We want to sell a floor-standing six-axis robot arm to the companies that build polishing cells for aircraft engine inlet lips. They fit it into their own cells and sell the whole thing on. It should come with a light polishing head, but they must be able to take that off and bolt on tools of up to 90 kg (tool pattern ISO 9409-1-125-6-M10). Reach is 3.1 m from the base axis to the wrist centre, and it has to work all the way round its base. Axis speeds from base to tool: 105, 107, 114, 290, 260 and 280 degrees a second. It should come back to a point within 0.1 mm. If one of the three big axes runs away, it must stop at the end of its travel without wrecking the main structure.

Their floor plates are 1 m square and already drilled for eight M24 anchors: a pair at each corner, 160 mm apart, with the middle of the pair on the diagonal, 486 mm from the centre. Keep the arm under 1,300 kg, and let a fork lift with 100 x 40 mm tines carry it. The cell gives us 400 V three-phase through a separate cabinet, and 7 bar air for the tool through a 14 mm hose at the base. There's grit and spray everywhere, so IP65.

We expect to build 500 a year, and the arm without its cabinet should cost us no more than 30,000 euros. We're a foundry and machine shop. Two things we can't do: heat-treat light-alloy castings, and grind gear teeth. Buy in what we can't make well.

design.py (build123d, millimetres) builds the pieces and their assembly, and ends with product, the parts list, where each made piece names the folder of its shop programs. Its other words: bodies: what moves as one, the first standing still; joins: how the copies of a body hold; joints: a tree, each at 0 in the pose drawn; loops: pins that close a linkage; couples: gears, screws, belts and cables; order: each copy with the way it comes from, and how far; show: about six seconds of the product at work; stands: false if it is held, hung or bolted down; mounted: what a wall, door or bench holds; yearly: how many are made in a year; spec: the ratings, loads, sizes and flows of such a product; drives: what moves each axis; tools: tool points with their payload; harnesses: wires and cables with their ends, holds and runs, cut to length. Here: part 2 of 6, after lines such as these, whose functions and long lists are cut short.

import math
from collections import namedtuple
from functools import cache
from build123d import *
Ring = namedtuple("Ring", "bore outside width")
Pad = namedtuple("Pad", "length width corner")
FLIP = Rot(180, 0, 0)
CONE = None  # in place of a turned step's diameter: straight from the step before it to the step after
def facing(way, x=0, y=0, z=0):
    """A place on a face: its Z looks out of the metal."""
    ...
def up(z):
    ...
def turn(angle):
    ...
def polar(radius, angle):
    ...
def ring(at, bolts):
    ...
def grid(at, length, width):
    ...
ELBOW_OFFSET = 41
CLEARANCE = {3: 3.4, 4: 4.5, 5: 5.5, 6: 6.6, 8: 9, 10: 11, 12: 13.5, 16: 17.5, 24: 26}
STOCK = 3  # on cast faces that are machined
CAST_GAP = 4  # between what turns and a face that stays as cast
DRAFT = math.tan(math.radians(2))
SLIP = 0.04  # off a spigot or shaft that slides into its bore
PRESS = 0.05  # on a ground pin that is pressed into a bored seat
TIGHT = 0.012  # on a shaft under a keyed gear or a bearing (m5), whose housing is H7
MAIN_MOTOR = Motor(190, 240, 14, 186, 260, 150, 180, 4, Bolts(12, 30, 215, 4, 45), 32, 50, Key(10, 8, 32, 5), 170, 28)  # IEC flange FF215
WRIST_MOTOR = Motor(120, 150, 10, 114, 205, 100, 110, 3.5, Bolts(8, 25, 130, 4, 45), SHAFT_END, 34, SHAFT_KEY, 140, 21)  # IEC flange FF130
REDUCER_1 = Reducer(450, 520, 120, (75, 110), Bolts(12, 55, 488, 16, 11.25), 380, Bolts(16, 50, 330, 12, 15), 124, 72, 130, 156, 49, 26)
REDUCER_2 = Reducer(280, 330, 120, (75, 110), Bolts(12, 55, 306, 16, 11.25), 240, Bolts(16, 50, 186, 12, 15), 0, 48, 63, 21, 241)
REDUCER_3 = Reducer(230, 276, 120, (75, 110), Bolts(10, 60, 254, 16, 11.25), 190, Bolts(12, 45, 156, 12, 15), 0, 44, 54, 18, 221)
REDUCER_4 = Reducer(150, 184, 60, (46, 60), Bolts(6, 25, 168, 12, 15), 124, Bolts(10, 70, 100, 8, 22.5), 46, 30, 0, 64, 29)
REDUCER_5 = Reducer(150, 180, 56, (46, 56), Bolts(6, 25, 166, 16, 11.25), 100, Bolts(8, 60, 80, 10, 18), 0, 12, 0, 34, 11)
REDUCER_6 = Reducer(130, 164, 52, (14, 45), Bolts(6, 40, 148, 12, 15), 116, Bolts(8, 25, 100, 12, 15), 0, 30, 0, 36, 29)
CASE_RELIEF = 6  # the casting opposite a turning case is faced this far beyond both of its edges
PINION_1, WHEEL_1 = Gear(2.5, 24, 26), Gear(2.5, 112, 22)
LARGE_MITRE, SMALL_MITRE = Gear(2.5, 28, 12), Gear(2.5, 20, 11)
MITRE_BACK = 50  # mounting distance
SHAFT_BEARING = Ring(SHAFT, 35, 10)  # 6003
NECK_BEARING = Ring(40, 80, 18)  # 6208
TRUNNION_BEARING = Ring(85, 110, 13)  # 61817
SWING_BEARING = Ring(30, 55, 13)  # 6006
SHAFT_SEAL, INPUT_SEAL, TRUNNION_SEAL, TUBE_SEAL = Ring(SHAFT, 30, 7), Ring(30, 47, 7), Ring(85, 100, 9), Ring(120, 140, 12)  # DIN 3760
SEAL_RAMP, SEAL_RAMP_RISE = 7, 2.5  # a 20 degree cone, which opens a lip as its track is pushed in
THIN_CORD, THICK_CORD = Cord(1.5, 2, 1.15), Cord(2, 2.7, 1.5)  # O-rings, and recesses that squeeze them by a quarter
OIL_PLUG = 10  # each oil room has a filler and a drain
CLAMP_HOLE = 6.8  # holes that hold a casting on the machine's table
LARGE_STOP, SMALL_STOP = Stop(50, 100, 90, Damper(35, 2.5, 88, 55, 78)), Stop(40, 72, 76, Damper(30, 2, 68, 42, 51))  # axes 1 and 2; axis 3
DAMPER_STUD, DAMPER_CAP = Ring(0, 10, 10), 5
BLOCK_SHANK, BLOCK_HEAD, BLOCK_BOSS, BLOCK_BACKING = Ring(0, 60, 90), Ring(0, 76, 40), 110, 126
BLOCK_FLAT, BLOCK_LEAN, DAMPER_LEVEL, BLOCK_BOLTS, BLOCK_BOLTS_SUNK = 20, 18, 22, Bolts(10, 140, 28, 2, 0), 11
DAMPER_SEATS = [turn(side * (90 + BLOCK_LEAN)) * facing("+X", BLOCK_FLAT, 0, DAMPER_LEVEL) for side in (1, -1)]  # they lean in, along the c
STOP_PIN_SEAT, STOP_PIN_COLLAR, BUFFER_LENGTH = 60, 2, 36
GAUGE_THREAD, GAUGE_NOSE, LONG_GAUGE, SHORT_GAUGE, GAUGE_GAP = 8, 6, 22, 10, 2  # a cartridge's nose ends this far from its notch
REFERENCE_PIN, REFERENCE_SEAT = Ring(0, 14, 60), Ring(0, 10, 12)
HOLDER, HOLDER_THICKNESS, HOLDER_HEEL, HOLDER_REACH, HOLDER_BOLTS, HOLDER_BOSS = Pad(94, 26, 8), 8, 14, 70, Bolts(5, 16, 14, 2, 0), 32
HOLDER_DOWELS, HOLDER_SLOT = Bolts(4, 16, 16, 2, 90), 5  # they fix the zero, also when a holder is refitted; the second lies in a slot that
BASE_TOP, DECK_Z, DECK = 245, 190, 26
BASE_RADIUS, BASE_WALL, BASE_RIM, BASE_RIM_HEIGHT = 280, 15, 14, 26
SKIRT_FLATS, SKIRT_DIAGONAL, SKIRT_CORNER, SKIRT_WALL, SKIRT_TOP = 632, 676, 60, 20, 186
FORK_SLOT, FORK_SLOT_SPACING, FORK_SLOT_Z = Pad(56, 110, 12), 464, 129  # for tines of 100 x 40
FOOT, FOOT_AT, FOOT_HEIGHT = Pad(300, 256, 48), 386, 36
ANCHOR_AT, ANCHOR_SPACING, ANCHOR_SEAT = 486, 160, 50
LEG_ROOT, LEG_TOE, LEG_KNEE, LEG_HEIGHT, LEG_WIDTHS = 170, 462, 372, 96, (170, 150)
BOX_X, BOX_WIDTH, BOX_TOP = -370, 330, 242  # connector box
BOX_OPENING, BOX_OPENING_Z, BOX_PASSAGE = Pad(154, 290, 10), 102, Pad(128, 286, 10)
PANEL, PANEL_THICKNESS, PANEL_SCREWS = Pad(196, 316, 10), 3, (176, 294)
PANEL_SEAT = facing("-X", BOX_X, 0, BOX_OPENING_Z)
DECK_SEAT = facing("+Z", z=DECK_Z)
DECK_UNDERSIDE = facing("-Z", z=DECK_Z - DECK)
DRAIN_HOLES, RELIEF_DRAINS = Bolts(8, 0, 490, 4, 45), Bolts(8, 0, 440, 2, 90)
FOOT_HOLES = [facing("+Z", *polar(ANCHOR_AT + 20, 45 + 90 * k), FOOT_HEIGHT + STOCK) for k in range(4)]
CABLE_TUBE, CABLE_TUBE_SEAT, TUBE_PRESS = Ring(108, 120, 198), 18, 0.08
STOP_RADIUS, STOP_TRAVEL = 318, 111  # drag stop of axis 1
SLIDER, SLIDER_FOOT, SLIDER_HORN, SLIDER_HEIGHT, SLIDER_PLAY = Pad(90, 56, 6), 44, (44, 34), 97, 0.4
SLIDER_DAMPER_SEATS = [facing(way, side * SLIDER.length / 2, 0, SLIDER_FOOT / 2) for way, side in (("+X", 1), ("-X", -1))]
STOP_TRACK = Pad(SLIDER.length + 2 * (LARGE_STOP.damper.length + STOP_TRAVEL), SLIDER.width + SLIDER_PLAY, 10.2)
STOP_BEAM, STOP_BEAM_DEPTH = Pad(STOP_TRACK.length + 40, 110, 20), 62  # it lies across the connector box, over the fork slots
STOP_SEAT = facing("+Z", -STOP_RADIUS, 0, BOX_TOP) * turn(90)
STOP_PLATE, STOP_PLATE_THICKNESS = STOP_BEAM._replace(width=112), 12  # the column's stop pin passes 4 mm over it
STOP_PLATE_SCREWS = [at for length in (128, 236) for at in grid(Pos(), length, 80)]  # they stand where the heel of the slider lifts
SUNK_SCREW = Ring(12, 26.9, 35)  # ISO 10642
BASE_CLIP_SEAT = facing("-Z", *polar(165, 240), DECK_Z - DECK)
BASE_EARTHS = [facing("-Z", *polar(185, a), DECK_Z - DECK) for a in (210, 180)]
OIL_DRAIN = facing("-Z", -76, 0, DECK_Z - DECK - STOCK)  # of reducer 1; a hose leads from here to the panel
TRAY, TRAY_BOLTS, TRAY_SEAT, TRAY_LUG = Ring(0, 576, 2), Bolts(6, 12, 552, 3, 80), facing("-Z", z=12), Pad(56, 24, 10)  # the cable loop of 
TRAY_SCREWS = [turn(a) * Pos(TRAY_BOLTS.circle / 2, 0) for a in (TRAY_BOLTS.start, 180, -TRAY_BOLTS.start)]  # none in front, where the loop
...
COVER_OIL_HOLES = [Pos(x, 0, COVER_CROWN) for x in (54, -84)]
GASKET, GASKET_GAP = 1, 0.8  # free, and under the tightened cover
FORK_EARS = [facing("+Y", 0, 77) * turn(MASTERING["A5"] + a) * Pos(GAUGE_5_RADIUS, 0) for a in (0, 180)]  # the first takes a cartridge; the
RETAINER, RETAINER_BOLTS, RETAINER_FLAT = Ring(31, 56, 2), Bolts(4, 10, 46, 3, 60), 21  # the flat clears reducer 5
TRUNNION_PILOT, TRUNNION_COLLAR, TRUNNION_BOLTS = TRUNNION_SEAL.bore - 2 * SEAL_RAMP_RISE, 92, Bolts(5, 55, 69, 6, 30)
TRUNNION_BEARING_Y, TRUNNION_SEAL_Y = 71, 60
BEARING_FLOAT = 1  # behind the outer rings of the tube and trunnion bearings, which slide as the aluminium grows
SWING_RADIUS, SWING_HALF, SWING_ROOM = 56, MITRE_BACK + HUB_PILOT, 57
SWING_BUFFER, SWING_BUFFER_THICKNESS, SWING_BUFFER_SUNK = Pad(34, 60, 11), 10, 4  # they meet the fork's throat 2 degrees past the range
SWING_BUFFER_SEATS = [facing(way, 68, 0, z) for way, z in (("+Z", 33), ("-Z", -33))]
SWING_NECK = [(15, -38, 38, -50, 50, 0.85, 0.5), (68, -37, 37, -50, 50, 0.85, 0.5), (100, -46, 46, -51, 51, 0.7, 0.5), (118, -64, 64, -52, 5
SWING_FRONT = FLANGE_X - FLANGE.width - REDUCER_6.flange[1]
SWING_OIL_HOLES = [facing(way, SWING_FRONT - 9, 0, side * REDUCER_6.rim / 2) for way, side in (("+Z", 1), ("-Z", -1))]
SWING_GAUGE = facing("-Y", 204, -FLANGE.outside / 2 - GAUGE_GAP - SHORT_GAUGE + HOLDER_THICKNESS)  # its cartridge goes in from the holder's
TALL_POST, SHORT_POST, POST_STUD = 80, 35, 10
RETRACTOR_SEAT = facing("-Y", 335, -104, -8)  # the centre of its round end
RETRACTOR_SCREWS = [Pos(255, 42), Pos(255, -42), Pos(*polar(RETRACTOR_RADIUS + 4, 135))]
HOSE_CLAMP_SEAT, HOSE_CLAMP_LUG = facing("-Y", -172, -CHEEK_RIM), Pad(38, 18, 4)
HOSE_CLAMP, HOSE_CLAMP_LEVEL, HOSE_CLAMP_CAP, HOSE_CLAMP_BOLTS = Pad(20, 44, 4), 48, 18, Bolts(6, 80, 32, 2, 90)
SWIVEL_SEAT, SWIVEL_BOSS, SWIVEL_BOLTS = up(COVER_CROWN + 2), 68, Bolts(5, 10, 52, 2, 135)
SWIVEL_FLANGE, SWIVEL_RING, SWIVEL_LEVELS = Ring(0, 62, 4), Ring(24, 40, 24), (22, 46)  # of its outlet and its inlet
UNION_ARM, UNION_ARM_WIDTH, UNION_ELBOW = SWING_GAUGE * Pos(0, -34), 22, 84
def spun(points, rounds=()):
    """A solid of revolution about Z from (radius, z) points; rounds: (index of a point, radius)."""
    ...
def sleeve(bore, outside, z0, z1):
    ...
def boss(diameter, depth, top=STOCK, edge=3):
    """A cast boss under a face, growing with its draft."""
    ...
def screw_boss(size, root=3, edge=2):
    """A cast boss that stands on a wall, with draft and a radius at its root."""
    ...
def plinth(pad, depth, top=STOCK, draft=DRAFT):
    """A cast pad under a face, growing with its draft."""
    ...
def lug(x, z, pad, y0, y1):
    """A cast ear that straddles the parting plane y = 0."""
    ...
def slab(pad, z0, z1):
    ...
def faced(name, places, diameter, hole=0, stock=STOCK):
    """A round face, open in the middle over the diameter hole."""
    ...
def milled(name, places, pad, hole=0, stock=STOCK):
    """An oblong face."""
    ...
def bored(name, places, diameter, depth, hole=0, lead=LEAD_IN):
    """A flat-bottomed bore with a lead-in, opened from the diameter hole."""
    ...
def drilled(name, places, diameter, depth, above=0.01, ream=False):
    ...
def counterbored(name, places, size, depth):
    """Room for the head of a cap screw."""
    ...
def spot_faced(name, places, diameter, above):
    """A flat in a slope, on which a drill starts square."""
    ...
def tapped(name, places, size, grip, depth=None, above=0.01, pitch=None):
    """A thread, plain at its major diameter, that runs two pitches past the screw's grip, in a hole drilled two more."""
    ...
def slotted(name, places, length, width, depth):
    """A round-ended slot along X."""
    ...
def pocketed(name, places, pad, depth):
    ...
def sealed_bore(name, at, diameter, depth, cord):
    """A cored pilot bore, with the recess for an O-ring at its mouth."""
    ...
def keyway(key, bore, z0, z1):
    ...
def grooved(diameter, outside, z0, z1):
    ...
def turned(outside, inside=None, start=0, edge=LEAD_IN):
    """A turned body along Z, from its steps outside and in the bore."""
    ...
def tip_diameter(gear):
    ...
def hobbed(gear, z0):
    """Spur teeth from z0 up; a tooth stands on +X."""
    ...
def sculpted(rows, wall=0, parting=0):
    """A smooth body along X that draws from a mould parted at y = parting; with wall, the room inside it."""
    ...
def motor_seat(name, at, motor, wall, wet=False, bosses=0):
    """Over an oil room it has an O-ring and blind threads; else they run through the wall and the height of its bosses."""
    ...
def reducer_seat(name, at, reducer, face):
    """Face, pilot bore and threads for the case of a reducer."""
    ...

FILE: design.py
def case_relief(at, reducer):
    """Round the pilot of a carrier: its rim is skimmed, and the field opposite the turning case is faced down to the seat."""
    inside = reducer.output + 2 * (reducer.race - CASE_RELIEF)
    faced("case relief", at, reducer.body + 2 * CASE_RELIEF, hole=inside, stock=2 * STOCK)
    faced("pilot rim", at * up(HUB_PILOT), inside + 2 * CASE_RELIEF, hole=reducer.output - 4 * CASE_RELIEF)


def spotted(name, places, diameter, size, grip, stock=STOCK, pitch=None):
    """A spot face with a thread in its middle."""
    faced(f"{name} seats", places, diameter, stock=stock)
    tapped(name, places, size, grip, pitch=pitch)


def cover_seat(name, at, cover, screws):
    milled(f"{name} face", at, grown(cover, 6))
    tapped(f"{name} screws", grid(at, *screws), 6, 10)


def notched(at):
    """The cone into which a cartridge's pin dips."""
    drilled("mastering notch", at, GAUGE_NOSE, 0.5, above=1)


def reference_seats(places):
    drilled("reference pin", places, REFERENCE_SEAT.outside, REFERENCE_SEAT.width + 2, ream=True)


def holder_place(gauge):
    return gauge * Pos(-HOLDER_REACH, 0)


def holder_seat(gauge, stock=STOCK, name="gauge holder", dowels=True):
    faced(f"{name} seat", holder_place(gauge), HOLDER_BOSS + 10, stock=stock)
    tapped(f"{name} screws", ring(holder_place(gauge), HOLDER_BOLTS), HOLDER_BOLTS.size, HOLDER_BOLTS.length - HOLDER_THICKNESS)
    if dowels:
        drilled(f"{name} dowels", ring(holder_place(gauge), HOLDER_DOWELS), HOLDER_DOWELS.size, HOLDER_DOWELS.length - HOLDER_THICKNESS + 2, ream=True)


def grown(pad, more):
    return Pad(pad.length + 2 * more, pad.width + 2 * more, pad.corner + more)


# ================================================================ base frame
def leg(wall=0):
    """The wedge from the skirt down to a foot; with wall, the hollow under it."""
    with BuildPart() as wedge:
        for z, reach, width in ((FOOT_HEIGHT - 2 if not wall else -STOCK - 1, LEG_TOE, LEG_WIDTHS[0]), (LEG_HEIGHT - 2 * wall, LEG_KNEE + wall, LEG_WIDTHS[1] + wall)):
            with BuildSketch(Plane.XY.offset(z)):
                with Locations(((LEG_ROOT + reach - wall) / 2, 0)):
                    RectangleRounded(reach - wall - LEG_ROOT, width - 2 * wall, 45 - wall)
        loft(ruled=True)
        fillet(wedge.edges().group_by(Axis.Z)[-1], 10)
    return wedge.part


def skirt(less, z0, z1):
    """The eight-sided body under the drum, drafted."""
    with BuildPart() as body:
        for z in (z0, z1):
            flats, diagonal = (size - 2 * (less + z * DRAFT) for size in (SKIRT_FLATS, SKIRT_DIAGONAL))
            with BuildSketch(Plane.XY.offset(z)) as outline:
                Rectangle(flats, flats)
                Rectangle(diagonal, diagonal, rotation=45, mode=Mode.INTERSECT)
                fillet(outline.vertices(), SKIRT_CORNER - less)
        loft(ruled=True)
        fillet(body.edges().group_by(Axis.Z)[-1], 8)
    return body.part


CORNERS = [turn(45 + 90 * k) for k in range(4)]
DRUM_FOOT, DRUM_INSIDE = BASE_RADIUS + BASE_TOP * DRAFT, BASE_RADIUS - BASE_WALL


@cache
def base_outside():
    with BuildPart() as base:
        add(spun([(0, -STOCK), (DRUM_FOOT, -STOCK), (BASE_RADIUS, BASE_TOP), (0, BASE_TOP)], [(2, 5)]))
        add([skirt(0, -STOCK, SKIRT_TOP), skirt(-BASE_RIM, -STOCK, BASE_RIM_HEIGHT)])
        add([corner * Pos(FOOT_AT, 0, FOOT_HEIGHT) * plinth(FOOT, FOOT_HEIGHT + STOCK) for corner in CORNERS])
        add([corner * leg() for corner in CORNERS])
        add(Pos(BOX_X - STOCK + 100, 0, BOX_TOP) * plinth(Pad(200, BOX_WIDTH, 8), BOX_TOP + STOCK, draft=0.6 * DRAFT))
        add(STOP_SEAT * plinth(STOP_BEAM, STOP_BEAM_DEPTH, draft=0.6 * DRAFT))
        add(STOP_SEAT * up(-SLIDER_FOOT) * FLIP * plinth(grown(STOP_TRACK, -5), SLIDER_FOOT + 2 * STOCK, top=-STOCK), mode=Mode.SUBTRACT)
        add(spun([(0, DECK_Z + STOCK), (DRUM_INSIDE - 3, DECK_Z + STOCK), (DRUM_INSIDE, BASE_TOP + 10), (0, BASE_TOP + 10)], [(1, 10)]), mode=Mode.SUBTRACT)  # the well for reducer 1
    return base.part


@cache
def base_core():
    """The room under the deck, with the hollow legs, the fork slots, the cable way and the connector box."""
    with BuildPart() as core:
        add(skirt(SKIRT_WALL, -10, DECK_Z - DECK - STOCK))
        add([corner * leg(BASE_WALL) for corner in CORNERS])
        add([facing("+X", 0, side * FORK_SLOT_SPACING / 2, FORK_SLOT_Z) * slab(FORK_SLOT, -SKIRT_FLATS / 2, SKIRT_FLATS / 2) for side in (-1, 1)])
        add(DECK_SEAT * sleeve(0, CABLE_TUBE.bore - 12, -50, 20))
        add([PANEL_SEAT * slab(BOX_OPENING, -60, 30), PANEL_SEAT * Pos(-11, 0) * slab(BOX_PASSAGE, -110, 0)])
        add([TRAY_SEAT * at * Pos((TRAY_LUG.length - TRAY_LUG.width) / 2, 0) * slab(TRAY_LUG, -20, STOCK) for at in TRAY_SCREWS], mode=Mode.SUBTRACT)
    return core.part


def make_base_frame():
    with BuildPart() as base:
        add(base_outside())
        add(base_core(), mode=Mode.SUBTRACT)
        drilled("clamp holes", ring(DECK_SEAT * up(STOCK), DRAIN_HOLES), CLAMP_HOLE, DECK + 3 * STOCK)
        drilled("clamp holes", FOOT_HOLES, CLAMP_HOLE, FOOT_HEIGHT + 3 * STOCK)
        # underside
        faced("soles", facing("-Z"), 2 * FOOT_AT + FOOT.length + 50, hole=2 * (BASE_RADIUS - BASE_WALL))
        faced("screw seat", DECK_UNDERSIDE, REDUCER_1.output_bolts.circle + 64, hole=REDUCER_1.output_bolts.circle - 64)
        tapped("clip post and earth screws", [BASE_CLIP_SEAT, *BASE_EARTHS], 6, 12)
        spotted("tray screws", [TRAY_SEAT * at for at in TRAY_SCREWS], 36, TRAY_BOLTS.size, TRAY_BOLTS.length - TRAY.width)
        tapped("oil drain", OIL_DRAIN, OIL_PLUG, 10, depth=DECK + 2 * STOCK + 1, pitch=1)
        # top
        bored("reducer pilot", DECK_SEAT * up(STOCK), REDUCER_1.output, STOCK, hole=CABLE_TUBE.bore - 12)
        case_relief(DECK_SEAT, REDUCER_1)
        drilled("relief drains", ring(DECK_SEAT, RELIEF_DRAINS), CLAMP_HOLE, DECK + 2 * STOCK)
        bored("oil gallery", DECK_SEAT, MAIN_MOTOR.spigot + 2 * THIN_CORD.width, THIN_CORD.depth, hole=CABLE_TUBE.bore - 12, lead=0)  # takes a motor's O-ring
        bored("tube seat", DECK_SEAT * up(-THIN_CORD.depth), CABLE_TUBE.outside, CABLE_TUBE_SEAT - THIN_CORD.depth, hole=CABLE_TUBE.bore - 12)
        bored("cable way", DECK_SEAT * up(-CABLE_TUBE_SEAT), CABLE_TUBE.bore + 4, DECK - CABLE_TUBE_SEAT + STOCK + 1, hole=CABLE_TUBE.bore - 12, lead=0)
        drilled("reducer screws", ring(DECK_SEAT, REDUCER_1.output_bolts), CLEARANCE[16], DECK + 1)
        anchors = [turn(45 + 90 * k) * Pos(ANCHOR_AT, side * ANCHOR_SPACING / 2, FOOT_HEIGHT) for k in range(4) for side in (-1, 1)]
        faced("anchor seats", anchors, ANCHOR_SEAT)
        bored("anchor holes", anchors, CLEARANCE[24], FOOT_HEIGHT + 0.5)
        milled("stop face", STOP_SEAT, grown(STOP_PLATE, 2))
        pocketed("stop track", STOP_SEAT, STOP_TRACK, SLIDER_FOOT + SLIDER_PLAY)
        tapped("stop plate screws", [STOP_SEAT * at for at in STOP_PLATE_SCREWS], SUNK_SCREW.bore, SUNK_SCREW.width - STOP_PLATE_THICKNESS)
        reference_seats(BASE_REFERENCE)
        # rear
        milled("panel face", facing("-X", BOX_X, 0, BASE_TOP / 2), Pad(BASE_TOP + 50, BOX_WIDTH + 24, 21), hole=70, stock=3 * STOCK)
        tapped("panel screws", grid(PANEL_SEAT, *PANEL_SCREWS), 6, 12)
    return base.part


# ================================================================ column
def pin_seat(at):
    faced("balancer pin face", at, PIN_BOSS + 4)
    bored("balancer pin", at, PIN_SEAT.outside, PIN_SEAT.width + 2)


def pin_core(at, seat=PIN_SEAT):
    """The cast hollow from which a pin's seat is bored."""
    return at * spun([(0, 16 - seat.width), (seat.outside / 2 - 7, 16 - seat.width), (seat.outside / 2 - STOCK, 2 * STOCK), (0, 2 * STOCK)], [(1, 6)])


def webbed_boss(at, diameter, depth):
    """A boss, and the web that ties it to its reducer's ring."""
    return [at * boss(diameter, depth), at * Pos(-diameter / 2, 0) * plinth(Pad(diameter, diameter - 8, 6), depth, top=-2)]


def stop_backing(at, stop):
    """The metal round a stop pin's seat, inside the wall."""
    return at * Pos(-12, 0) * slab(Pad(stop.boss + 18, stop.boss - 6, stop.boss / 2 - 4), -STOP_PIN_SEAT - 10, 0)


def block_backing(at):
    """The metal round a stop block's seat and screws, inside the wall."""
    floor, r = -BLOCK_SHANK.width - 10, BLOCK_SHANK.outside / 2
    return at * spun([(0, -BLOCK_BACKING), (r - 2, -BLOCK_BACKING), (r + 12, floor), (BLOCK_BOSS / 2, 0), (0, 0)], [(1, 8)])


def block_seat(at):
    depth = BLOCK_SHANK.width + 1
    faced("stop block face", at, BLOCK_BOSS + 4)
    bored("stop block", at, BLOCK_SHANK.outside, depth)
    tapped("stop block screws", ring(at * up(-depth), BLOCK_BOLTS), BLOCK_BOLTS.size, BLOCK_BOLTS.length + BLOCK_BOLTS_SUNK - BLOCK_HEAD.width - depth)


def stop_seats(name, places, stop, stock=STOCK):
    faced(f"{name} face", places, max(stop.boss, stop.buffer) + 4, stock=stock)
    bored(name, places, stop.pin, STOP_PIN_SEAT + 1)


@cache
def column_outside():
    with BuildPart() as column:
        add(sculpted(HOOD))
        add(sculpted(TAIL))
        add(spun([(0, DISC_BOTTOM - FOOT_STOCK), (DISC_RADIUS, DISC_BOTTOM - FOOT_STOCK), (DISC_RADIUS, DISC_TOP - 10), (0, DISC_TOP + 4)], [(2, 14)]))
        add(REDUCER_2_SEAT * boss(SHOULDER_RING, -REDUCER_2_Y))
        add(PIVOT_SEAT * boss(PIN_BOSS, -PIVOT_SEAT.position.Y))
        add(MOTOR_1_SEAT * spun([(0, -24), (96, -24), (MOTOR_WELLS[0] / 2 + 9, 62), (MOTOR_WELLS[0] / 2 + 9, 262), (0, 268)], [(2, 6)]))
        add(MOTOR_1_SEAT * slab(grown(MOTOR_PAD, -1), -24, STOCK))
        add(COLUMN_BLOCK * boss(BLOCK_BOSS, 70))
        add(webbed_boss(holder_place(COLUMN_GAUGES[1]) * turn(-90), HOLDER_BOSS, -COLUMN_GAUGES[1].position.Y))
        add(lug(HOLDER_REACH - GAUGE_1_RADIUS + 17, COLUMN_GAUGES[0].position.Z + 10, Pad(64, 26, 4), -HOLDER_BOSS / 2, HOLDER_BOSS / 2))
        # the nose for the stop pin of axis 1
        add(COLUMN_BUFFER * spun([(0, -STOP_PIN_SEAT - 16), (LARGE_STOP.boss / 2, -STOP_PIN_SEAT - 12), (LARGE_STOP.boss / 2, 0), (0, 0)], [(1, 12)]))
        add(lug(STOP_RADIUS - 36, DISC_BOTTOM + 33, Pad(72, 60, 4), -40, 40))
        add([SLOT_COVER_SEAT * plinth(grown(SLOT_COVER, 2), 110), SLOT_COVER_SEAT * Pos(0, -54) * plinth(SLOT_COVER, 110, top=-1)])
        add(COLUMN_CLIP_SEAT * facing("-Y", 0, -13, -12) * plinth(Pad(24, 28, 4), 70, top=0))
        add([pin_core(PIVOT_SEAT), pin_core(COLUMN_BLOCK, BLOCK_SHANK)], mode=Mode.SUBTRACT)
    return column.part


@cache
def column_core():
    """The hollow of hood and tail, with both motor wells, the cable window and the two gear rooms."""
    with BuildPart() as core:
        add(sculpted(HOOD[1:-2], COLUMN_WALL))
        add(sculpted(TAIL[1:], COLUMN_WALL))
        # what stands in it: the floor, the shoulder wall, the bosses, the tail's end wall and the rib behind the balancer's pin
        add(sleeve(0, 2 * DISC_RADIUS - 20, DISC_BOTTOM, DISC_TOP), mode=Mode.SUBTRACT)
        add(MOTOR_2_SEAT * sleeve(0, SHOULDER_RING, -100, -STOCK), mode=Mode.SUBTRACT)
        add([seat * slab(grown(MOTOR_PAD, -3), -10, STOCK) for seat in (MOTOR_1_SEAT, MOTOR_2_SEAT)], mode=Mode.SUBTRACT)
        add(PIVOT_SEAT * sleeve(0, PIN_BOSS - 10, -PIN_SEAT.width - 16, 0), mode=Mode.SUBTRACT)
        add(facing("-X", TAIL[0][0], 0, PIVOT_Z) * sleeve(0, 400, -2 * COLUMN_WALL, 0), mode=Mode.SUBTRACT)
        add(PIVOT_SEAT * slab(PIVOT_RIB, 2 * PIVOT_SEAT.position.Y, 0), mode=Mode.SUBTRACT)
        add([hole * sleeve(0, 26, -2 * COLUMN_WALL, 0) for hole in TAIL_HOLES], mode=Mode.SUBTRACT)
        add([block_backing(COLUMN_BLOCK), HOOD_CLIP_SEAT * boss(26, 30, top=0)], mode=Mode.SUBTRACT)
        # its openings
        add(MOTOR_1_SEAT * sleeve(0, MOTOR_WELLS[0], 70, 320))
        add([seat * slab(grown(MOTOR_PAD, 2), STOCK, 80) for seat in (MOTOR_1_SEAT, MOTOR_2_SEAT)])
        add(MOTOR_2_SEAT * sleeve(0, MOTOR_WELLS[1], 20, 300))
        add([seat * sleeve(0, MAIN_MOTOR.spigot - 2 * STOCK, -40, 30) for seat in (MOTOR_1_SEAT, MOTOR_2_SEAT)])
        add(sleeve(0, CABLE_TUBE.outside, DISC_BOTTOM, DISC_TOP + 20))
        add(SLOT_COVER_SEAT * slab(CABLE_WINDOW, -90, 10))
        add(spun([(0, DISC_BOTTOM - 15), (REDUCER_1.body / 2 - STOCK, DISC_BOTTOM - 15), (REDUCER_1.body / 2 - STOCK, GEAR_ROOM_TOP), (0, GEAR_ROOM_TOP)], [(2, 8)]))
        add(REDUCER_2_SEAT * sleeve(0, REDUCER_2.body - 2 * STOCK, REDUCER_2_Y - MOTOR_2_Y + MOTOR_WALL, 10))
        # bosses that keep the motors' screws out of the oil
        add([at * sleeve(0, 24, -MOTOR_WALL - 5, -10) for seat in (MOTOR_1_SEAT, MOTOR_2_SEAT) for at in ring(seat, MAIN_MOTOR.bolts)], mode=Mode.SUBTRACT)
    return core.part


def make_column():
    with BuildPart() as column:
        add(column_outside())
        add(column_core(), mode=Mode.SUBTRACT)
        drilled("clamp holes", COLUMN_CLAMP_HOLES, CLAMP_HOLE, DISC_TOP - DISC_BOTTOM, above=2 * STOCK)
        # underside
        reducer_seat("reducer 1", COLUMN_FOOT, REDUCER_1, 2 * DISC_RADIUS + 6)
        faced("tube seal face", TUBE_SEAL_SEAT, TUBE_SEAL.outside + 8, hole=CABLE_TUBE.outside - 2)
        bored("tube seal", TUBE_SEAL_SEAT, TUBE_SEAL.outside, TUBE_SEAL.width, hole=CABLE_TUBE.outside)
        bored("tube way", TUBE_SEAL_SEAT * up(-TUBE_SEAL.width), CABLE_TUBE.outside + 6, 11, hole=CABLE_TUBE.outside, lead=0)
        stop_seats("stop pin 1", COLUMN_BUFFER, LARGE_STOP, 2 * STOCK)
        holder_seat(COLUMN_GAUGES[0], 2 * STOCK)
        # motor seats
        for name, seat in (("motor 1", MOTOR_1_SEAT), ("motor 2", MOTOR_2_SEAT)):
            milled(f"{name} face", seat, MOTOR_PAD, hole=MAIN_MOTOR.spigot - 2 * STOCK)
            motor_seat(name, seat, MAIN_MOTOR, MOTOR_WALL + STOCK, wet=True)
        faced("equipment seats", TAIL_HOLES, 26, stock=12)
        tapped("equipment holes", TAIL_HOLES, 12, 14, depth=2 * COLUMN_WALL + 2, above=5)
        spot_faced("drain spot faces", COLUMN_DRAINS, DRAIN_SPOT, COLUMN_WALL)
        drilled("drains", COLUMN_DRAINS, CLAMP_HOLE, 2 * COLUMN_WALL)
        spotted("clip post", COLUMN_CLIP_SEAT, 36, 6, POST_STUD, stock=6)
        tapped("hood clip post", HOOD_CLIP_SEAT, 6, POST_STUD)
        # right side
        reducer_seat("reducer 2", REDUCER_2_SEAT, REDUCER_2, SHOULDER_RING + 4)
        block_seat(COLUMN_BLOCK)
        holder_seat(COLUMN_GAUGES[1])
        pin_seat(PIVOT_SEAT)
        cover_seat("slot cover", SLOT_COVER_SEAT, SLOT_COVER, SLOT_COVER_SCREWS)
        tapped("oil holes", COLUMN_OIL_HOLES, OIL_PLUG, MOTOR_WALL + 1, above=6, pitch=1)
    return column.part


# ================================================================ link arm
def hub_seat(hub):
    return facing("+Y", hub.x, hub.seat)


def hub_back(hub):
    return facing("-Y", hub.x, hub.back)


@cache
def link_outside():
    with BuildPart() as link:
        add(sculpted(BEAM, parting=LINK_PARTING))
        for hub in HUBS:
            near, far = hub.seat + HUB_PILOT, hub.back - STOCK
            sides = [(hub.radius - abs(y - LINK_PARTING) * DRAFT, y) for y in (far, LINK_PARTING, near)]
            add(facing("+Y", hub.x) * spun([(0, far), *sides, (0, near)], [(1, hub.radius - 134), (3, 16)]))
            add(hub_seat(hub) * spun([(0, -6), (HUB_RELIEF / 2 - 4, -6), (HUB_RELIEF / 2 + 2, 4), (0, 4)], [(1, 4)]), mode=Mode.SUBTRACT)
        # the balancer's lug, on a rib that runs out along the top
        middle = facing("+Y", 0, LINK_PARTING)
        add(CRANK_SEAT * boss(PIN_BOSS, CRANK_SEAT.position.Y - LINK_PARTING, edge=8))
        add(facing("-Y", CRANK_X, 2 * LINK_PARTING - CRANK_SEAT.position.Y, CRANK_Z) * boss(PIN_BOSS, CRANK_SEAT.position.Y - LINK_PARTING, edge=20))
        with BuildSketch(Plane(middle * FLIP)):
            Polygon(*RIB_LINE, align=None)
        extrude(amount=RIB / 2, both=True, taper=10)
        add([seat * boss(stop.boss, seat.position.Y - LINK_PARTING) for seat, stop in LINK_STOPS])
        # the horn that carries the rear stop
        horn = LINK_BUFFERS[1] * Pos(-STOP_HORN_AT, 0, LINK_PARTING - LINK_BUFFERS[1].position.Y)
        add([horn * side * up(STOP_HORN_HALF) * plinth(STOP_HORN, STOP_HORN_HALF, top=0) for side in (Pos(), FLIP)])
        add(pin_core(horn * Pos(STOP_HORN_AT, 0, -STOP_HORN_HALF) * FLIP, STOP_HORN_POCKET), mode=Mode.SUBTRACT)
        add([seat * boss(30, depth) for seat, depth in zip((*LINK_REFERENCES, LINK_PAD), (64, 18, 16))])
        add(LINK_WINDOW * plinth(grown(SERVICE_COVER, 2), 30))
        add([pin_core(CRANK_SEAT), *(pin_core(at, Ring(0, stop.pin, stop.pin + 24)) for at, stop in LINK_STOPS)], mode=Mode.SUBTRACT)
    return link.part


@cache
def link_core():
    with BuildPart() as core:
        add(sculpted(BEAM, LINK_WALL, LINK_PARTING))
        for hub in HUBS:
            wall, lip, r = hub.seat - HUB_WALL - STOCK, hub.back + 20, hub.radius - LINK_WALL - 4
            add(facing("+Y", hub.x) * sleeve(0, 2 * r + 10, wall, hub.seat + 20), mode=Mode.SUBTRACT)
            add(facing("+Y", hub.x) * spun([(0, hub.back - 10), (HUB_OPENING / 2, hub.back - 10), (HUB_OPENING / 2, lip), (r, lip), (r, wall), (0, wall)], [(3, min(r - 112, 24)), (4, 8)]))
        add(LINK_WINDOW * slab(SERVICE_WINDOW, -50, 10))
        add([seat * boss(26, 20, top=0) for seat in (LINK_EARTH, LINK_CLIP_SEAT)], mode=Mode.SUBTRACT)
        add([stop_backing(*stop) for stop in LINK_STOPS[::2]], mode=Mode.SUBTRACT)
    return core.part

def make_link_arm():
    with BuildPart() as link:
        add(link_outside())
        add(link_core(), mode=Mode.SUBTRACT)
        for hub in HUBS:
            seat, back, bolts = hub_seat(hub), hub_back(hub), hub.reducer.output_bolts
            drilled("clamp holes", ring(seat, LINK_CLAMP_HOLES), CLAMP_HOLE, HUB_WALL + 2 * STOCK)
            bored("reducer pilot", seat * up(HUB_PILOT), hub.reducer.output, HUB_PILOT, hole=HUB_RELIEF)
            case_relief(seat, hub.reducer)
            drilled("reducer screws", ring(seat, bolts), CLEARANCE[bolts.size], HUB_WALL + STOCK + 1)
            faced("screw seat", seat * up(-HUB_WALL) * FLIP, bolts.circle + 30, hole=bolts.circle - 40)
            faced("cap face", back, HUB_CAP.outside + 50, hole=HUB_OPENING - 2)
            tapped("cap screws", ring(back, HUB_CAP_BOLTS), 6, 10)
        pin_seat(CRANK_SEAT)
        stop_seats("stop pins", LINK_BUFFERS, LARGE_STOP)
        stop_seats("elbow stop pin", ELBOW_BUFFER, SMALL_STOP)
        tapped("earth screw and clip post", [LINK_EARTH, LINK_CLIP_SEAT], 6, 12)
        faced("reference seats", LINK_REFERENCES, 34)
        reference_seats(LINK_REFERENCES)
        spotted("hose holder", LINK_PAD, 34, 12, 10)
        cover_seat("service cover", LINK_WINDOW, SERVICE_COVER, SERVICE_SCREWS)
    return link.part


# ================================================================ forearm
@cache
def forearm_outside():
    with BuildPart() as arm:
        add(sculpted(ARM))
        add(WRIST_SEAT * spun([(0, -ARM_COLLAR - 30), (WRIST_DIAMETER / 2 - 8, -ARM_COLLAR - 30), (WRIST_DIAMETER / 2, -ARM_COLLAR), (WRIST_DIAMETER / 2, STOCK), (0, STOCK)]))
        add(REDUCER_3_SEAT * boss(ELBOW_RING - 2 * (STOCK - REDUCER_3_Y) * DRAFT, -REDUCER_3_Y))
        add(MOTOR_3_SEAT * boss(ELBOW_RING - 2 * (STOCK + MOTOR_3_Y) * DRAFT, MOTOR_3_Y, edge=14))
        add(ARM_BLOCK * boss(BLOCK_BOSS, 30))
        add(holder_place(ARM_GAUGE) * boss(HOLDER_BOSS, 16))
        add(facing("-Y", 0, REDUCER_3_Y + 5, ARM_OIL_HOLES[1].position.Z + 28) * plinth(Pad(26, 56, 5), -REDUCER_3_Y - 5, top=0))  # round the oil drain
        for seat in ARM_LUGS:
            add(lug(seat.position.X, seat.position.Z - 24 - ARM_LUG / 2 * DRAFT, Pad(ARM_LUG, 48, 5), -ARM_LUG / 2, ARM_LUG / 2))
        add(lug(ARM_GROMMET_SEAT.position.X, ARM_GROMMET_SEAT.position.Z - 27, Pad(50, 50, 4), -68, 12))
        add([facing("+Y", *(ear.position + (9, 11, 0))) * plinth(Pad(18, 30, 4), 36, top=0) for ear in ARM_EARS])
        add([*(seat * boss(30, 16, top=0) for seat in ARM_PADS), *(RETRACTOR_SEAT * at * boss(20, 34, top=0) for at in RETRACTOR_SCREWS)])
        add(ARM_WINDOW * plinth(grown(SERVICE_COVER, 2), 40))
        add(pin_core(ARM_BLOCK, BLOCK_SHANK), mode=Mode.SUBTRACT)
    return arm.part


@cache
def forearm_core():
    mouth = ARM_MOUTH / 2 - STOCK
    with BuildPart() as core:
        add(sculpted(ARM, ARM_WALL))
        # what stands in it: the rear wall, the motor wall with its bosses, the oil room's wall and drain, the backing of the stop block and the clip's rib
        add(facing("-X", ARM_REAR) * sleeve(0, 400, -ARM_END_WALL, 10), mode=Mode.SUBTRACT)
        add(MOTOR_3_SEAT * sleeve(0, MOTOR_3_FACE + 3 * ARM_WALL, -ARM_END_WALL, 20), mode=Mode.SUBTRACT)
        add([at * FLIP * screw_boss(MOTOR_3_BOSS) for at in ring(MOTOR_3_SEAT * up(-ARM_END_WALL), MOTOR_3_BOLTS)], mode=Mode.SUBTRACT)
        add(REDUCER_3_SEAT * sleeve(0, REDUCER_3.rim - 4, -OIL_WALL[1], 20), mode=Mode.SUBTRACT)
        add(WRIST_SEAT * sleeve(0, 300, -ARM_COLLAR, 0), mode=Mode.SUBTRACT)
        add([block_backing(ARM_BLOCK), ARM_BLOCK * slab(ARM_BLOCK_RIB, 2 * REDUCER_3_Y, 0)], mode=Mode.SUBTRACT)
        add(ARM_OIL_HOLES[1] * sleeve(0, 26, -70, 0), mode=Mode.SUBTRACT)
        add(ARM_CLIP_SEAT * Pos(0, 12 - ARM_CLIP_RIB.width / 2) * slab(ARM_CLIP_RIB, -18, 0), mode=Mode.SUBTRACT)
        # its openings
        add(WRIST_SEAT * sleeve(0, 2 * mouth, -ARM_COLLAR - 10, 10))
        add([seat * sleeve(0, WRIST_MOTOR.spigot - 2 * STOCK, -ARM_END_WALL - 4, 10) for seat in REAR_MOTOR_SEATS])
        add(MOTOR_3_SEAT * sleeve(0, MAIN_MOTOR.spigot - 2 * STOCK, -ARM_END_WALL - 4, 30))
        add(REDUCER_3_SEAT * sleeve(0, REDUCER_3.body - 2 * STOCK, -OIL_WALL[0], 10))
        add(REDUCER_3_SEAT * sleeve(0, INPUT_SEAL.bore + 6, -OIL_WALL[1] - 4, 0))
        add(ARM_WINDOW * slab(SERVICE_WINDOW, -45, 10))
    return core.part


def make_forearm():
    with BuildPart() as arm:
        add(forearm_outside())
        add(forearm_core(), mode=Mode.SUBTRACT)
        drilled("clamp holes", ARM_EARS, CLAMP_HOLE, 21, above=2)
        # right side
        reducer_seat("reducer 3", REDUCER_3_SEAT, REDUCER_3, ELBOW_RING)
        bored("input seal", REDUCER_3_SEAT * up(1 - OIL_WALL[0]), INPUT_SEAL.outside, INPUT_SEAL.width + 2, hole=INPUT_SEAL.bore + 6, lead=0)
        block_seat(ARM_BLOCK)
        holder_seat(ARM_GAUGE)
        cover_seat("service cover", ARM_WINDOW, SERVICE_COVER, SERVICE_SCREWS)
        # left side
        faced("motor 3 face", MOTOR_3_SEAT, MOTOR_3_FACE, hole=MAIN_MOTOR.spigot - 8, stock=16)
        motor_seat("motor 3", MOTOR_3_SEAT, MAIN_MOTOR, ARM_END_WALL, bosses=MOTOR_3_BOSS.width)
        tapped("equipment holes", ARM_PADS, 10, 18)
        # top
        tapped("lug threads", [*ARM_LUGS, ARM_CLIP_SEAT, *(RETRACTOR_SEAT * at for at in RETRACTOR_SCREWS)], 6, 10)
        drilled("grommet", ARM_GROMMET_SEAT, ARM_GROMMET.outside, 50, above=2)
        for hole in ARM_OIL_HOLES:
            tapped("oil holes", hole, OIL_PLUG, 10, depth=abs(hole.position.Z - ELBOW_OFFSET) - REDUCER_3.body / 2 + 9, above=3, pitch=1)
        # ends
        milled("rear face", facing("-X", ARM_REAR), Pad(330, 170, 12), stock=2 * STOCK)
        for seat in REAR_MOTOR_SEATS:
            motor_seat("wrist motor", seat, WRIST_MOTOR, ARM_END_WALL)
        faced("wrist face", WRIST_SEAT, WRIST_DIAMETER + 6, hole=ARM_MOUTH - 8, stock=2 * STOCK)
        bored("wrist pilot", WRIST_SEAT, ARM_MOUTH, ARM_COLLAR + 1, hole=ARM_MOUTH - 2 * STOCK)  # through the collar, in which the jaw couplings turn
        tapped("wrist screws", ring(WRIST_SEAT, WRIST_BOLTS), WRIST_BOLTS.size, 21)
    return arm.part


# ================================================================ fork, swing housing, covers
def cheek_outline(less=0):
    """Round axis 5 and round the cross shaft, joined by tangents."""
    large, small = (r - less for r in CHEEK_RADII)
    angle = 90 + math.degrees(math.asin((large - small) / -CROSS_X))
    (ax, ay), (bx, by) = polar(large, angle), polar(small, angle)
    with BuildSketch() as outline:
        with BuildLine():
            ThreePointArc((ax, -ay), (large, 0), (ax, ay))
            Line((ax, ay), (CROSS_X + bx, by))
            ThreePointArc((CROSS_X + bx, by), (CROSS_X - small, 0), (CROSS_X + bx, -by))
            Line((CROSS_X + bx, -by), (ax, -ay))
        make_face()
    return outline.face()


def cheek(less, z0, z1):
    return Solid.extrude(up(z0) * cheek_outline(less), (0, 0, z1 - z0))


@cache
def fork_outside():
    """Parted at z = 0."""
    with BuildPart() as fork:
        for seat in CHEEK_SEATS:
            add(seat * cheek(0, CHEEK_INNER, CHEEK_RIM + STOCK))
        add([facing(way, ear.position.X, ear.position.Y - 6, side * (GAUGE_5_RADIUS + 10)) * plinth(Pad(24, 10, 4), 28, top=0) for ear, way, side in zip(FORK_EARS, ("-Z", "+Z"), (-1, 1))])
        add([HOSE_CLAMP_SEAT * half for half in lug(7, 2 - HOSE_CLAMP_LUG.width / 2, HOSE_CLAMP_LUG, -HOSE_CLAMP.width / 2, HOSE_CLAMP.width / 2)])
        with BuildSketch(Plane.YZ):  # draft between the cheeks
            wide, high = CHEEK_INNER + 2.7, CHEEK_RADII[0] + 20
            Polygon((CHEEK_INNER + 0.1, 0), (wide, high), (-wide, high), (-CHEEK_INNER - 0.1, 0), (-wide, -high), (wide, -high), align=None)
        extrude(amount=200, both=True, mode=Mode.SUBTRACT)
        add(facing("+Y", CROSS_X) * spun([(0, -70), (THROAT_RADIUS, -70), (THROAT_RADIUS, 70), (0, 70)], [(1, 12), (2, 12)]))
        add(Rot(90, 0, 0) * sculpted(YOKE))
        add(REDUCER_4_SEAT * spun([(0, -FORK_FLANGE_LENGTH - 8), (FORK_FLANGE / 2, -FORK_FLANGE_LENGTH), (FORK_FLANGE / 2, HUB_PILOT + STOCK), (0, HUB_PILOT + STOCK)], [(1, 6)]))
    return fork.part


def mitre_room(gear):
    """The swelling of a core round the tips of a mitre gear whose apex is the origin."""
    r, z = math.ceil(gear.module * (gear.teeth + math.sqrt(2)) / 2 + CAST_GAP), round(gear.module * (gear.teeth - math.sqrt(2)) / 2)
    return spun([(0, z - 9), (r - 4, z - 9), (r, z - 3), (r, z + 5), (r - 5, z + 10), (0, z + 10)])


@cache
def fork_core():
    neck, cross = facing("-X", CROSS_X), facing("+Y", CROSS_X)
    with BuildPart() as core:
        add(REDUCER_4_SEAT * sleeve(0, NECK_WAY.bore, FORK_REAR - CROSS_X, 12))
        add([neck * sleeve(0, THROAT_ROOM + 1, 0, 30), cross * sleeve(0, THROAT_ROOM, -41, 30)])
        add([apex * mitre_room(LARGE_MITRE) for apex in (neck, cross)])
        for seat, bore in zip(CHEEK_SEATS, (REDUCER_5.body, TRUNNION_SEAL.bore + 4)):
            add(seat * Pos(CROSS_X, 0) * sleeve(0, SHAFT_SEAL.outside - 2 * STOCK, 0, CHEEK_RIM))
            add(seat * cheek(CHEEK_WALL, CHEEK_FLOOR + STOCK, CHEEK_RIM + 12))
            add(seat * sleeve(0, bore - 2 * STOCK, CHEEK_INNER - 4, CHEEK_RIM))
    return core.part


def make_fork():
    with BuildPart() as fork:
        add(fork_outside())
        add(fork_core(), mode=Mode.SUBTRACT)
        drilled("clamp holes", FORK_EARS, CLAMP_HOLE, 13, above=2)
        tapped("gauge cartridge", FORK_EARS[0], GAUGE_THREAD, 13, above=2)
        # neck
        rear, bolts = REDUCER_4_SEAT, REDUCER_4.output_bolts
        faced("rear face", rear * up(HUB_PILOT), FORK_FLANGE + 6, hole=NECK_WAY.bore - 3, stock=2 * STOCK)
        bored("reducer 4 pilot", rear * up(HUB_PILOT), REDUCER_4.output, HUB_PILOT, hole=NECK_WAY.bore)
        bored("neck bearing", rear, NECK_BEARING.outside, CROSS_X - MITRE_BACK - FORK_REAR, hole=NECK_WAY.bore)
        bored("gear way", facing("-X", CROSS_X - MITRE_BACK), NECK_WAY.outside, NECK_WAY.width, hole=NECK_WAY.bore, lead=0)
        tapped("reducer 4 screws", ring(rear, bolts), bolts.size, 21)
        notched(facing("+Z", GAUGE_4_X, 0, FORK_FLANGE / 2))
        # both cheeks
        for seat in CHEEK_SEATS:
            rim, floor = seat * up(CHEEK_RIM), seat * Pos(CROSS_X, 0, CHEEK_FLOOR)
            milled("cover face", rim * Pos(CHEEK_FACE_X, 0), CHEEK_FACE, stock=2 * STOCK)
            tapped("cover screws", [rim * at for at in CHEEK_SCREWS], 5, 10)
            faced("floor", seat * up(CHEEK_FLOOR), REDUCER_5.rim + 4, hole=76)
            faced("retainer seat", floor, RETAINER.outside + 2, hole=22)
            bored("cross shaft bearings", floor, SHAFT_BEARING.outside, CHEEK_FLOOR - MITRE_BACK, hole=24)
            bored("cross shaft way", floor * up(MITRE_BACK - CHEEK_FLOOR), SHAFT_SEAL.outside + 1, 11, hole=24, lead=0)
            tapped("retainer screws", ring(floor, RETAINER_BOLTS), RETAINER_BOLTS.size, 8)
        # left cheek: reducer 5; right cheek: the trunnion's bearing and seal
        left, right = (seat * up(CHEEK_FLOOR) for seat in CHEEK_SEATS)
        shoulder, cored = TRUNNION_BEARING_Y - BEARING_FLOAT, TRUNNION_SEAL.bore + 4 - 2 * STOCK
        sealed_bore("reducer 5", left, REDUCER_5.body, CHEEK_FLOOR - CHEEK_INNER + 2, THICK_CORD)
        tapped("reducer 5 screws", ring(left, REDUCER_5.case_bolts), 6, 15)
        bored("trunnion bearing", right, TRUNNION_BEARING.outside, CHEEK_FLOOR - shoulder, hole=cored)
        bored("trunnion seal", right * up(shoulder - CHEEK_FLOOR), TRUNNION_SEAL.outside, shoulder - TRUNNION_SEAL_Y, hole=cored)
        bored("trunnion way", right * up(TRUNNION_SEAL_Y - CHEEK_FLOOR), TRUNNION_SEAL.bore + 4, TRUNNION_SEAL_Y - CHEEK_INNER + 0.5, hole=cored, lead=0)
        faced("hose clamp seat", HOSE_CLAMP_SEAT, HOSE_CLAMP.width + 12, stock=2 * STOCK)
        tapped("hose clamp screws", ring(HOSE_CLAMP_SEAT, HOSE_CLAMP_BOLTS), HOSE_CLAMP_BOLTS.size, HOSE_CLAMP_LUG.width)
    return fork.part


@cache
def swing_outside():
    with BuildPart() as swing:
        half = SWING_HALF + STOCK
        side = SWING_RADIUS - half * DRAFT
        add(facing("+Y") * spun([(0, -half), (side, -half), (SWING_RADIUS, 0), (side, half), (0, half)]))
        add(sculpted(SWING_NECK))
        add(facing("+X", SWING_FRONT) * spun([(0, -26), (REDUCER_6.rim / 2, -18), (REDUCER_6.rim / 2, STOCK), (0, STOCK)], [(1, 4)]))
        add([holder_place(at) * plinth(Pad(28, width, 6), depth) for at, width, depth in ((SWING_GAUGE, HOLDER.width + 2, 36), (UNION_ARM, UNION_ARM_WIDTH, 64))])
    return swing.part


@cache
def swing_core():
    room, seat, mouth = SWING_ROOM / 2, SWING_BEARING.outside / 2 - STOCK, REDUCER_6.body / 2 - STOCK
    with BuildPart() as core:
        add(facing("-Y") * sleeve(0, SWING_ROOM + 1, -room - 1, SWING_HALF + 10))
        add(facing("+X") * spun([(0, 0), (room, 0), (room, 46), (seat, 50), (seat, 72), (room + 1, 84), (room + 6, 104), (mouth - 16, SWING_FRONT - 18), (mouth, SWING_FRONT - 9), (mouth, SWING_FRONT + 12),
                                 (0, SWING_FRONT + 12)]))
        add([facing(way) * mitre_room(SMALL_MITRE) for way in ("-Y", "+X")])
    return core.part


def make_swing_housing():
    with BuildPart() as swing:
        add(swing_outside())
        add(swing_core(), mode=Mode.SUBTRACT)
        reducer_seat("reducer 6", facing("+X", SWING_FRONT), REDUCER_6, REDUCER_6.rim + 6)
        bored("input bearing", facing("+X", 82), SWING_BEARING.outside, 36, hole=SWING_BEARING.outside - 2 * STOCK, lead=0)
        for seat, pilot, bolts in zip(CHEEK_SEATS, (REDUCER_5.output, TRUNNION_PILOT), (REDUCER_5.output_bolts, TRUNNION_BOLTS)):
            faced("side", seat * up(SWING_HALF), 2 * SWING_RADIUS + 4)  # it turns close to reducer 5 and to the fork
            bored("pilot", seat * up(SWING_HALF), pilot, HUB_PILOT)
            tapped("side screws", ring(seat * up(MITRE_BACK), bolts), bolts.size, 13)
        pocketed("buffer seats", [seat * up(SWING_BUFFER_SUNK + STOCK) for seat in SWING_BUFFER_SEATS], grown(SWING_BUFFER, 0.2), SWING_BUFFER_SUNK + STOCK)
        tapped("oil holes", SWING_OIL_HOLES, OIL_PLUG, 9, depth=30, above=1, pitch=1)
        holder_seat(SWING_GAUGE)
        holder_seat(UNION_ARM, name="torque arm", dowels=False)
        notched(facing("+Y", GAUGE_5_RADIUS, SWING_NECK[3][4]))
    return swing.part


def cheek_loft(levels):
    """A drafted body over the cheek's outline, through (inset, z)."""
    with BuildPart() as body:
        loft([up(z) * cheek_outline(inset) for inset, z in levels], ruled=True)
    return body.part


def cheek_cover_outside():
    with BuildPart() as cover:
        add(cheek_loft([(0, -STOCK), (0.6, COVER_RIM + 1), (CHEEK_WALL + 1, COVER_RIM + 1.5), (COVER_INSET, COVER_RIM + 3), (COVER_INSET + 2, COVER_CROWN - 1.5), (COVER_INSET + 8, COVER_CROWN)]))
        add(SWIVEL_SEAT * boss(SWIVEL_BOSS, 4, top=2, edge=1.5))
    return cover.part


def cheek_cover_core():
    """With its print, and the bosses that keep the swivel's screws out of the oil."""
    with BuildPart() as core:
        add(cheek_loft([(CHEEK_WALL + 1, -20), (CHEEK_WALL, -STOCK), (CHEEK_WALL + 1, 1.5), (COVER_INSET + 2, 3), (COVER_INSET + 6, COVER_CROWN - COVER_WALL - 1)]))
        add([at * FLIP * boss(14, 8, top=0) for at in ring(up(2), SWIVEL_BOLTS)], mode=Mode.SUBTRACT)
    return core.part


def make_cheek_cover():
    with BuildPart() as cover:
        add(cheek_cover_outside())
        add(cheek_cover_core(), mode=Mode.SUBTRACT)
        milled("joint face", facing("-Z", CHEEK_FACE_X), CHEEK_FACE, hole=120)
        drilled("screw holes", [at * FLIP for at in CHEEK_SCREWS], CLEARANCE[5], COVER_RIM + 3)
        counterbored("screw seats", [at * up(COVER_RIM + 2) for at in CHEEK_SCREWS], 5, 2)
        faced("swivel seat", SWIVEL_SEAT, SWIVEL_BOSS + 4)
        tapped("swivel screws", ring(SWIVEL_SEAT, SWIVEL_BOLTS), SWIVEL_BOLTS.size, SWIVEL_BOLTS.length - SWIVEL_FLANGE.width)
        tapped("oil holes", COVER_OIL_HOLES, OIL_PLUG, 8, pitch=1)
    return cover.part


def make_cheek_gasket():
    with BuildPart() as gasket:
        with BuildSketch():
            add(cheek_outline())
            add(cheek_outline(CHEEK_WALL), mode=Mode.SUBTRACT)
            with Locations(*CHEEK_SCREWS):
                Circle(CLEARANCE[5] / 2, mode=Mode.SUBTRACT)
        extrude(amount=GASKET)
    return gasket.part


# ================================================================ gears and cable tube of axis 1; stops and gauges
def make_pinion_a1():
    with BuildPart() as pinion:
        turned([(PINION_1_HUB, PINION_1_LENGTH - PINION_1.width), (tip_diameter(PINION_1), PINION_1_LENGTH)], [(MAIN_MOTOR.shaft, PINION_1_LENGTH)])
        keyway(MAIN_MOTOR.key, MAIN_MOTOR.shaft, 0, PINION_1_LENGTH)
        hobbed(PINION_1, PINION_1_LENGTH - PINION_1.width)
    return pinion.part


def make_wheel_a1():
    top = WHEEL_1.width - WHEEL_1_PILOT
    with BuildPart() as wheel:
        turned([(tip_diameter(WHEEL_1), top)], [(REDUCER_1.sun, 0), (REDUCER_1.bore, top)], start=-WHEEL_1_PILOT)
        drilled("screw holes", ring(up(top), WHEEL_1_BOLTS), CLEARANCE[6], top + 1)
        hobbed(WHEEL_1, -WHEEL_1_PILOT)
    return wheel.part


def make_cable_tube():
    top = CABLE_TUBE.width
    with BuildPart() as tube:
        turned([(CABLE_TUBE.outside + TUBE_PRESS, top - SEAL_RAMP - 1), (CONE, top - 1), (CABLE_TUBE.outside - 2 * SEAL_RAMP_RISE, top)], [(CABLE_TUBE.bore, top)], edge=2)
    return tube.part


def slider_outlines():
    """Of the foot and of the horn."""
    with BuildSketch() as foot:
        RectangleRounded(*SLIDER)
    with BuildSketch() as horn:
        SlotOverall(*SLIDER_HORN)
    return foot.face(), horn.face()


def make_stop_slider():
    with BuildPart() as slider:
        for outline, height in zip(slider_outlines(), (SLIDER_FOOT, SLIDER_HEIGHT)):
            extrude(outline, amount=height)
        tapped("damper studs", SLIDER_DAMPER_SEATS, DAMPER_STUD.outside, DAMPER_STUD.width)
    return slider.part


def make_stop_block():
    top = up(BLOCK_HEAD.width)
    with BuildPart() as block:
        turned([(BLOCK_SHANK.outside - SLIP, 0), (BLOCK_HEAD.outside, BLOCK_HEAD.width)], start=-BLOCK_SHANK.width, edge=1)
        milled("damper seats", [at * Pos(2, 0) for at in DAMPER_SEATS], Pad(BLOCK_HEAD.width + 4, BLOCK_HEAD.outside + 20, 11), stock=BLOCK_HEAD.outside / 2 - BLOCK_FLAT)
        tapped("damper studs", DAMPER_SEATS, DAMPER_STUD.outside, DAMPER_STUD.width)
        drilled("screw holes", ring(top, BLOCK_BOLTS), CLEARANCE[BLOCK_BOLTS.size], BLOCK_HEAD.width + BLOCK_SHANK.width + 1)
        counterbored("their heads", ring(top, BLOCK_BOLTS), BLOCK_BOLTS.size, BLOCK_BOLTS_SUNK)
    return block.part


def buffer_pin(stop):
    lip = stop.pin + 4
    with BuildPart() as pin:
        turned([(stop.pin + PRESS, 0), (lip + 4, STOP_PIN_COLLAR), (lip, BUFFER_LENGTH + 2 * STOP_PIN_COLLAR)], start=-STOP_PIN_SEAT)
        grooved(stop.pin, lip, STOP_PIN_COLLAR, STOP_PIN_COLLAR + BUFFER_LENGTH)
    return pin.part


def make_stop_pin():
    return buffer_pin(LARGE_STOP)


def make_elbow_stop_pin():
    return buffer_pin(SMALL_STOP)


def buffer_size(stop):
    return Ring(stop.pin, stop.buffer, BUFFER_LENGTH)


def make_reference_pin():
    with BuildPart() as pin:
        turned([(REFERENCE_SEAT.outside + 2 * TIGHT, 0), (REFERENCE_PIN.outside, REFERENCE_PIN.width)], start=-REFERENCE_SEAT.width)
        notched(up(REFERENCE_PIN.width))
    return pin.part


def holder_blank():
    return Pos(HOLDER.length / 2 - HOLDER_HEEL, 0) * slab(HOLDER, 0, HOLDER_THICKNESS)


def make_gauge_holder():
    top = up(HOLDER_THICKNESS)
    first, second = ring(top, HOLDER_DOWELS)
    with BuildPart() as holder:
        add(holder_blank())
        drilled("screw holes", ring(top, HOLDER_BOLTS), CLEARANCE[HOLDER_BOLTS.size], HOLDER_THICKNESS + 1)
        drilled("dowel hole", first, HOLDER_DOWELS.size, HOLDER_THICKNESS + 2, ream=True)
        slotted("dowel slot", second * turn(HOLDER_DOWELS.start), HOLDER_SLOT, HOLDER_DOWELS.size, HOLDER_THICKNESS + 0.5)
        tapped("gauge cartridge", top * Pos(HOLDER_REACH, 0), GAUGE_THREAD, HOLDER_THICKNESS)
    return holder.part


# ================================================================ wrist: turned pieces; Z is their place along the axis
def recess(bore, z, cord):
    """The step for an O-ring at the mouth of a bore."""
    return bore + 2 * cord.width, z + cord.depth


def make_wrist_root():
    seat = FORK_REAR - REDUCER_4.flange[0]
    with BuildPart() as root:
        turned([(WRIST_DIAMETER, ROOT_SCREW_SEAT), (ROOT_NOSE, ROOT_FRONT, ROOT_NOSE_RADIUS)],
               [recess(ROOT_ROOM, PLATE_FRONT, THIN_CORD), (ROOT_ROOM, seat), recess(REDUCER_4.body, seat, THICK_CORD), (REDUCER_4.body, ROOT_FRONT)], start=PLATE_FRONT)
        drilled("wrist screws", ring(up(ROOT_SCREW_SEAT), WRIST_BOLTS), CLEARANCE[8], ROOT_SCREW_SEAT - PLATE_FRONT + 1)
        counterbored("their heads", ring(up(ROOT_SCREW_SEAT), WRIST_BOLTS), 8, WRIST_BOLTS_SUNK)
        tapped("reducer 4 screws", ring(facing("-Z", z=seat), REDUCER_4.case_bolts), 6, 12)
        tapped("plate screws", ring(facing("-Z", z=PLATE_FRONT), PLATE_BOLTS), PLATE_BOLTS.size, 12)
        tapped("oil holes", ROOT_OIL_HOLES, OIL_PLUG, 18, pitch=1)
        tapped("gauge cartridge", ROOT_GAUGE, GAUGE_THREAD, HOLDER_THICKNESS, depth=(ROOT_NOSE - REDUCER_4.body) / 2 + 1)
    return root.part
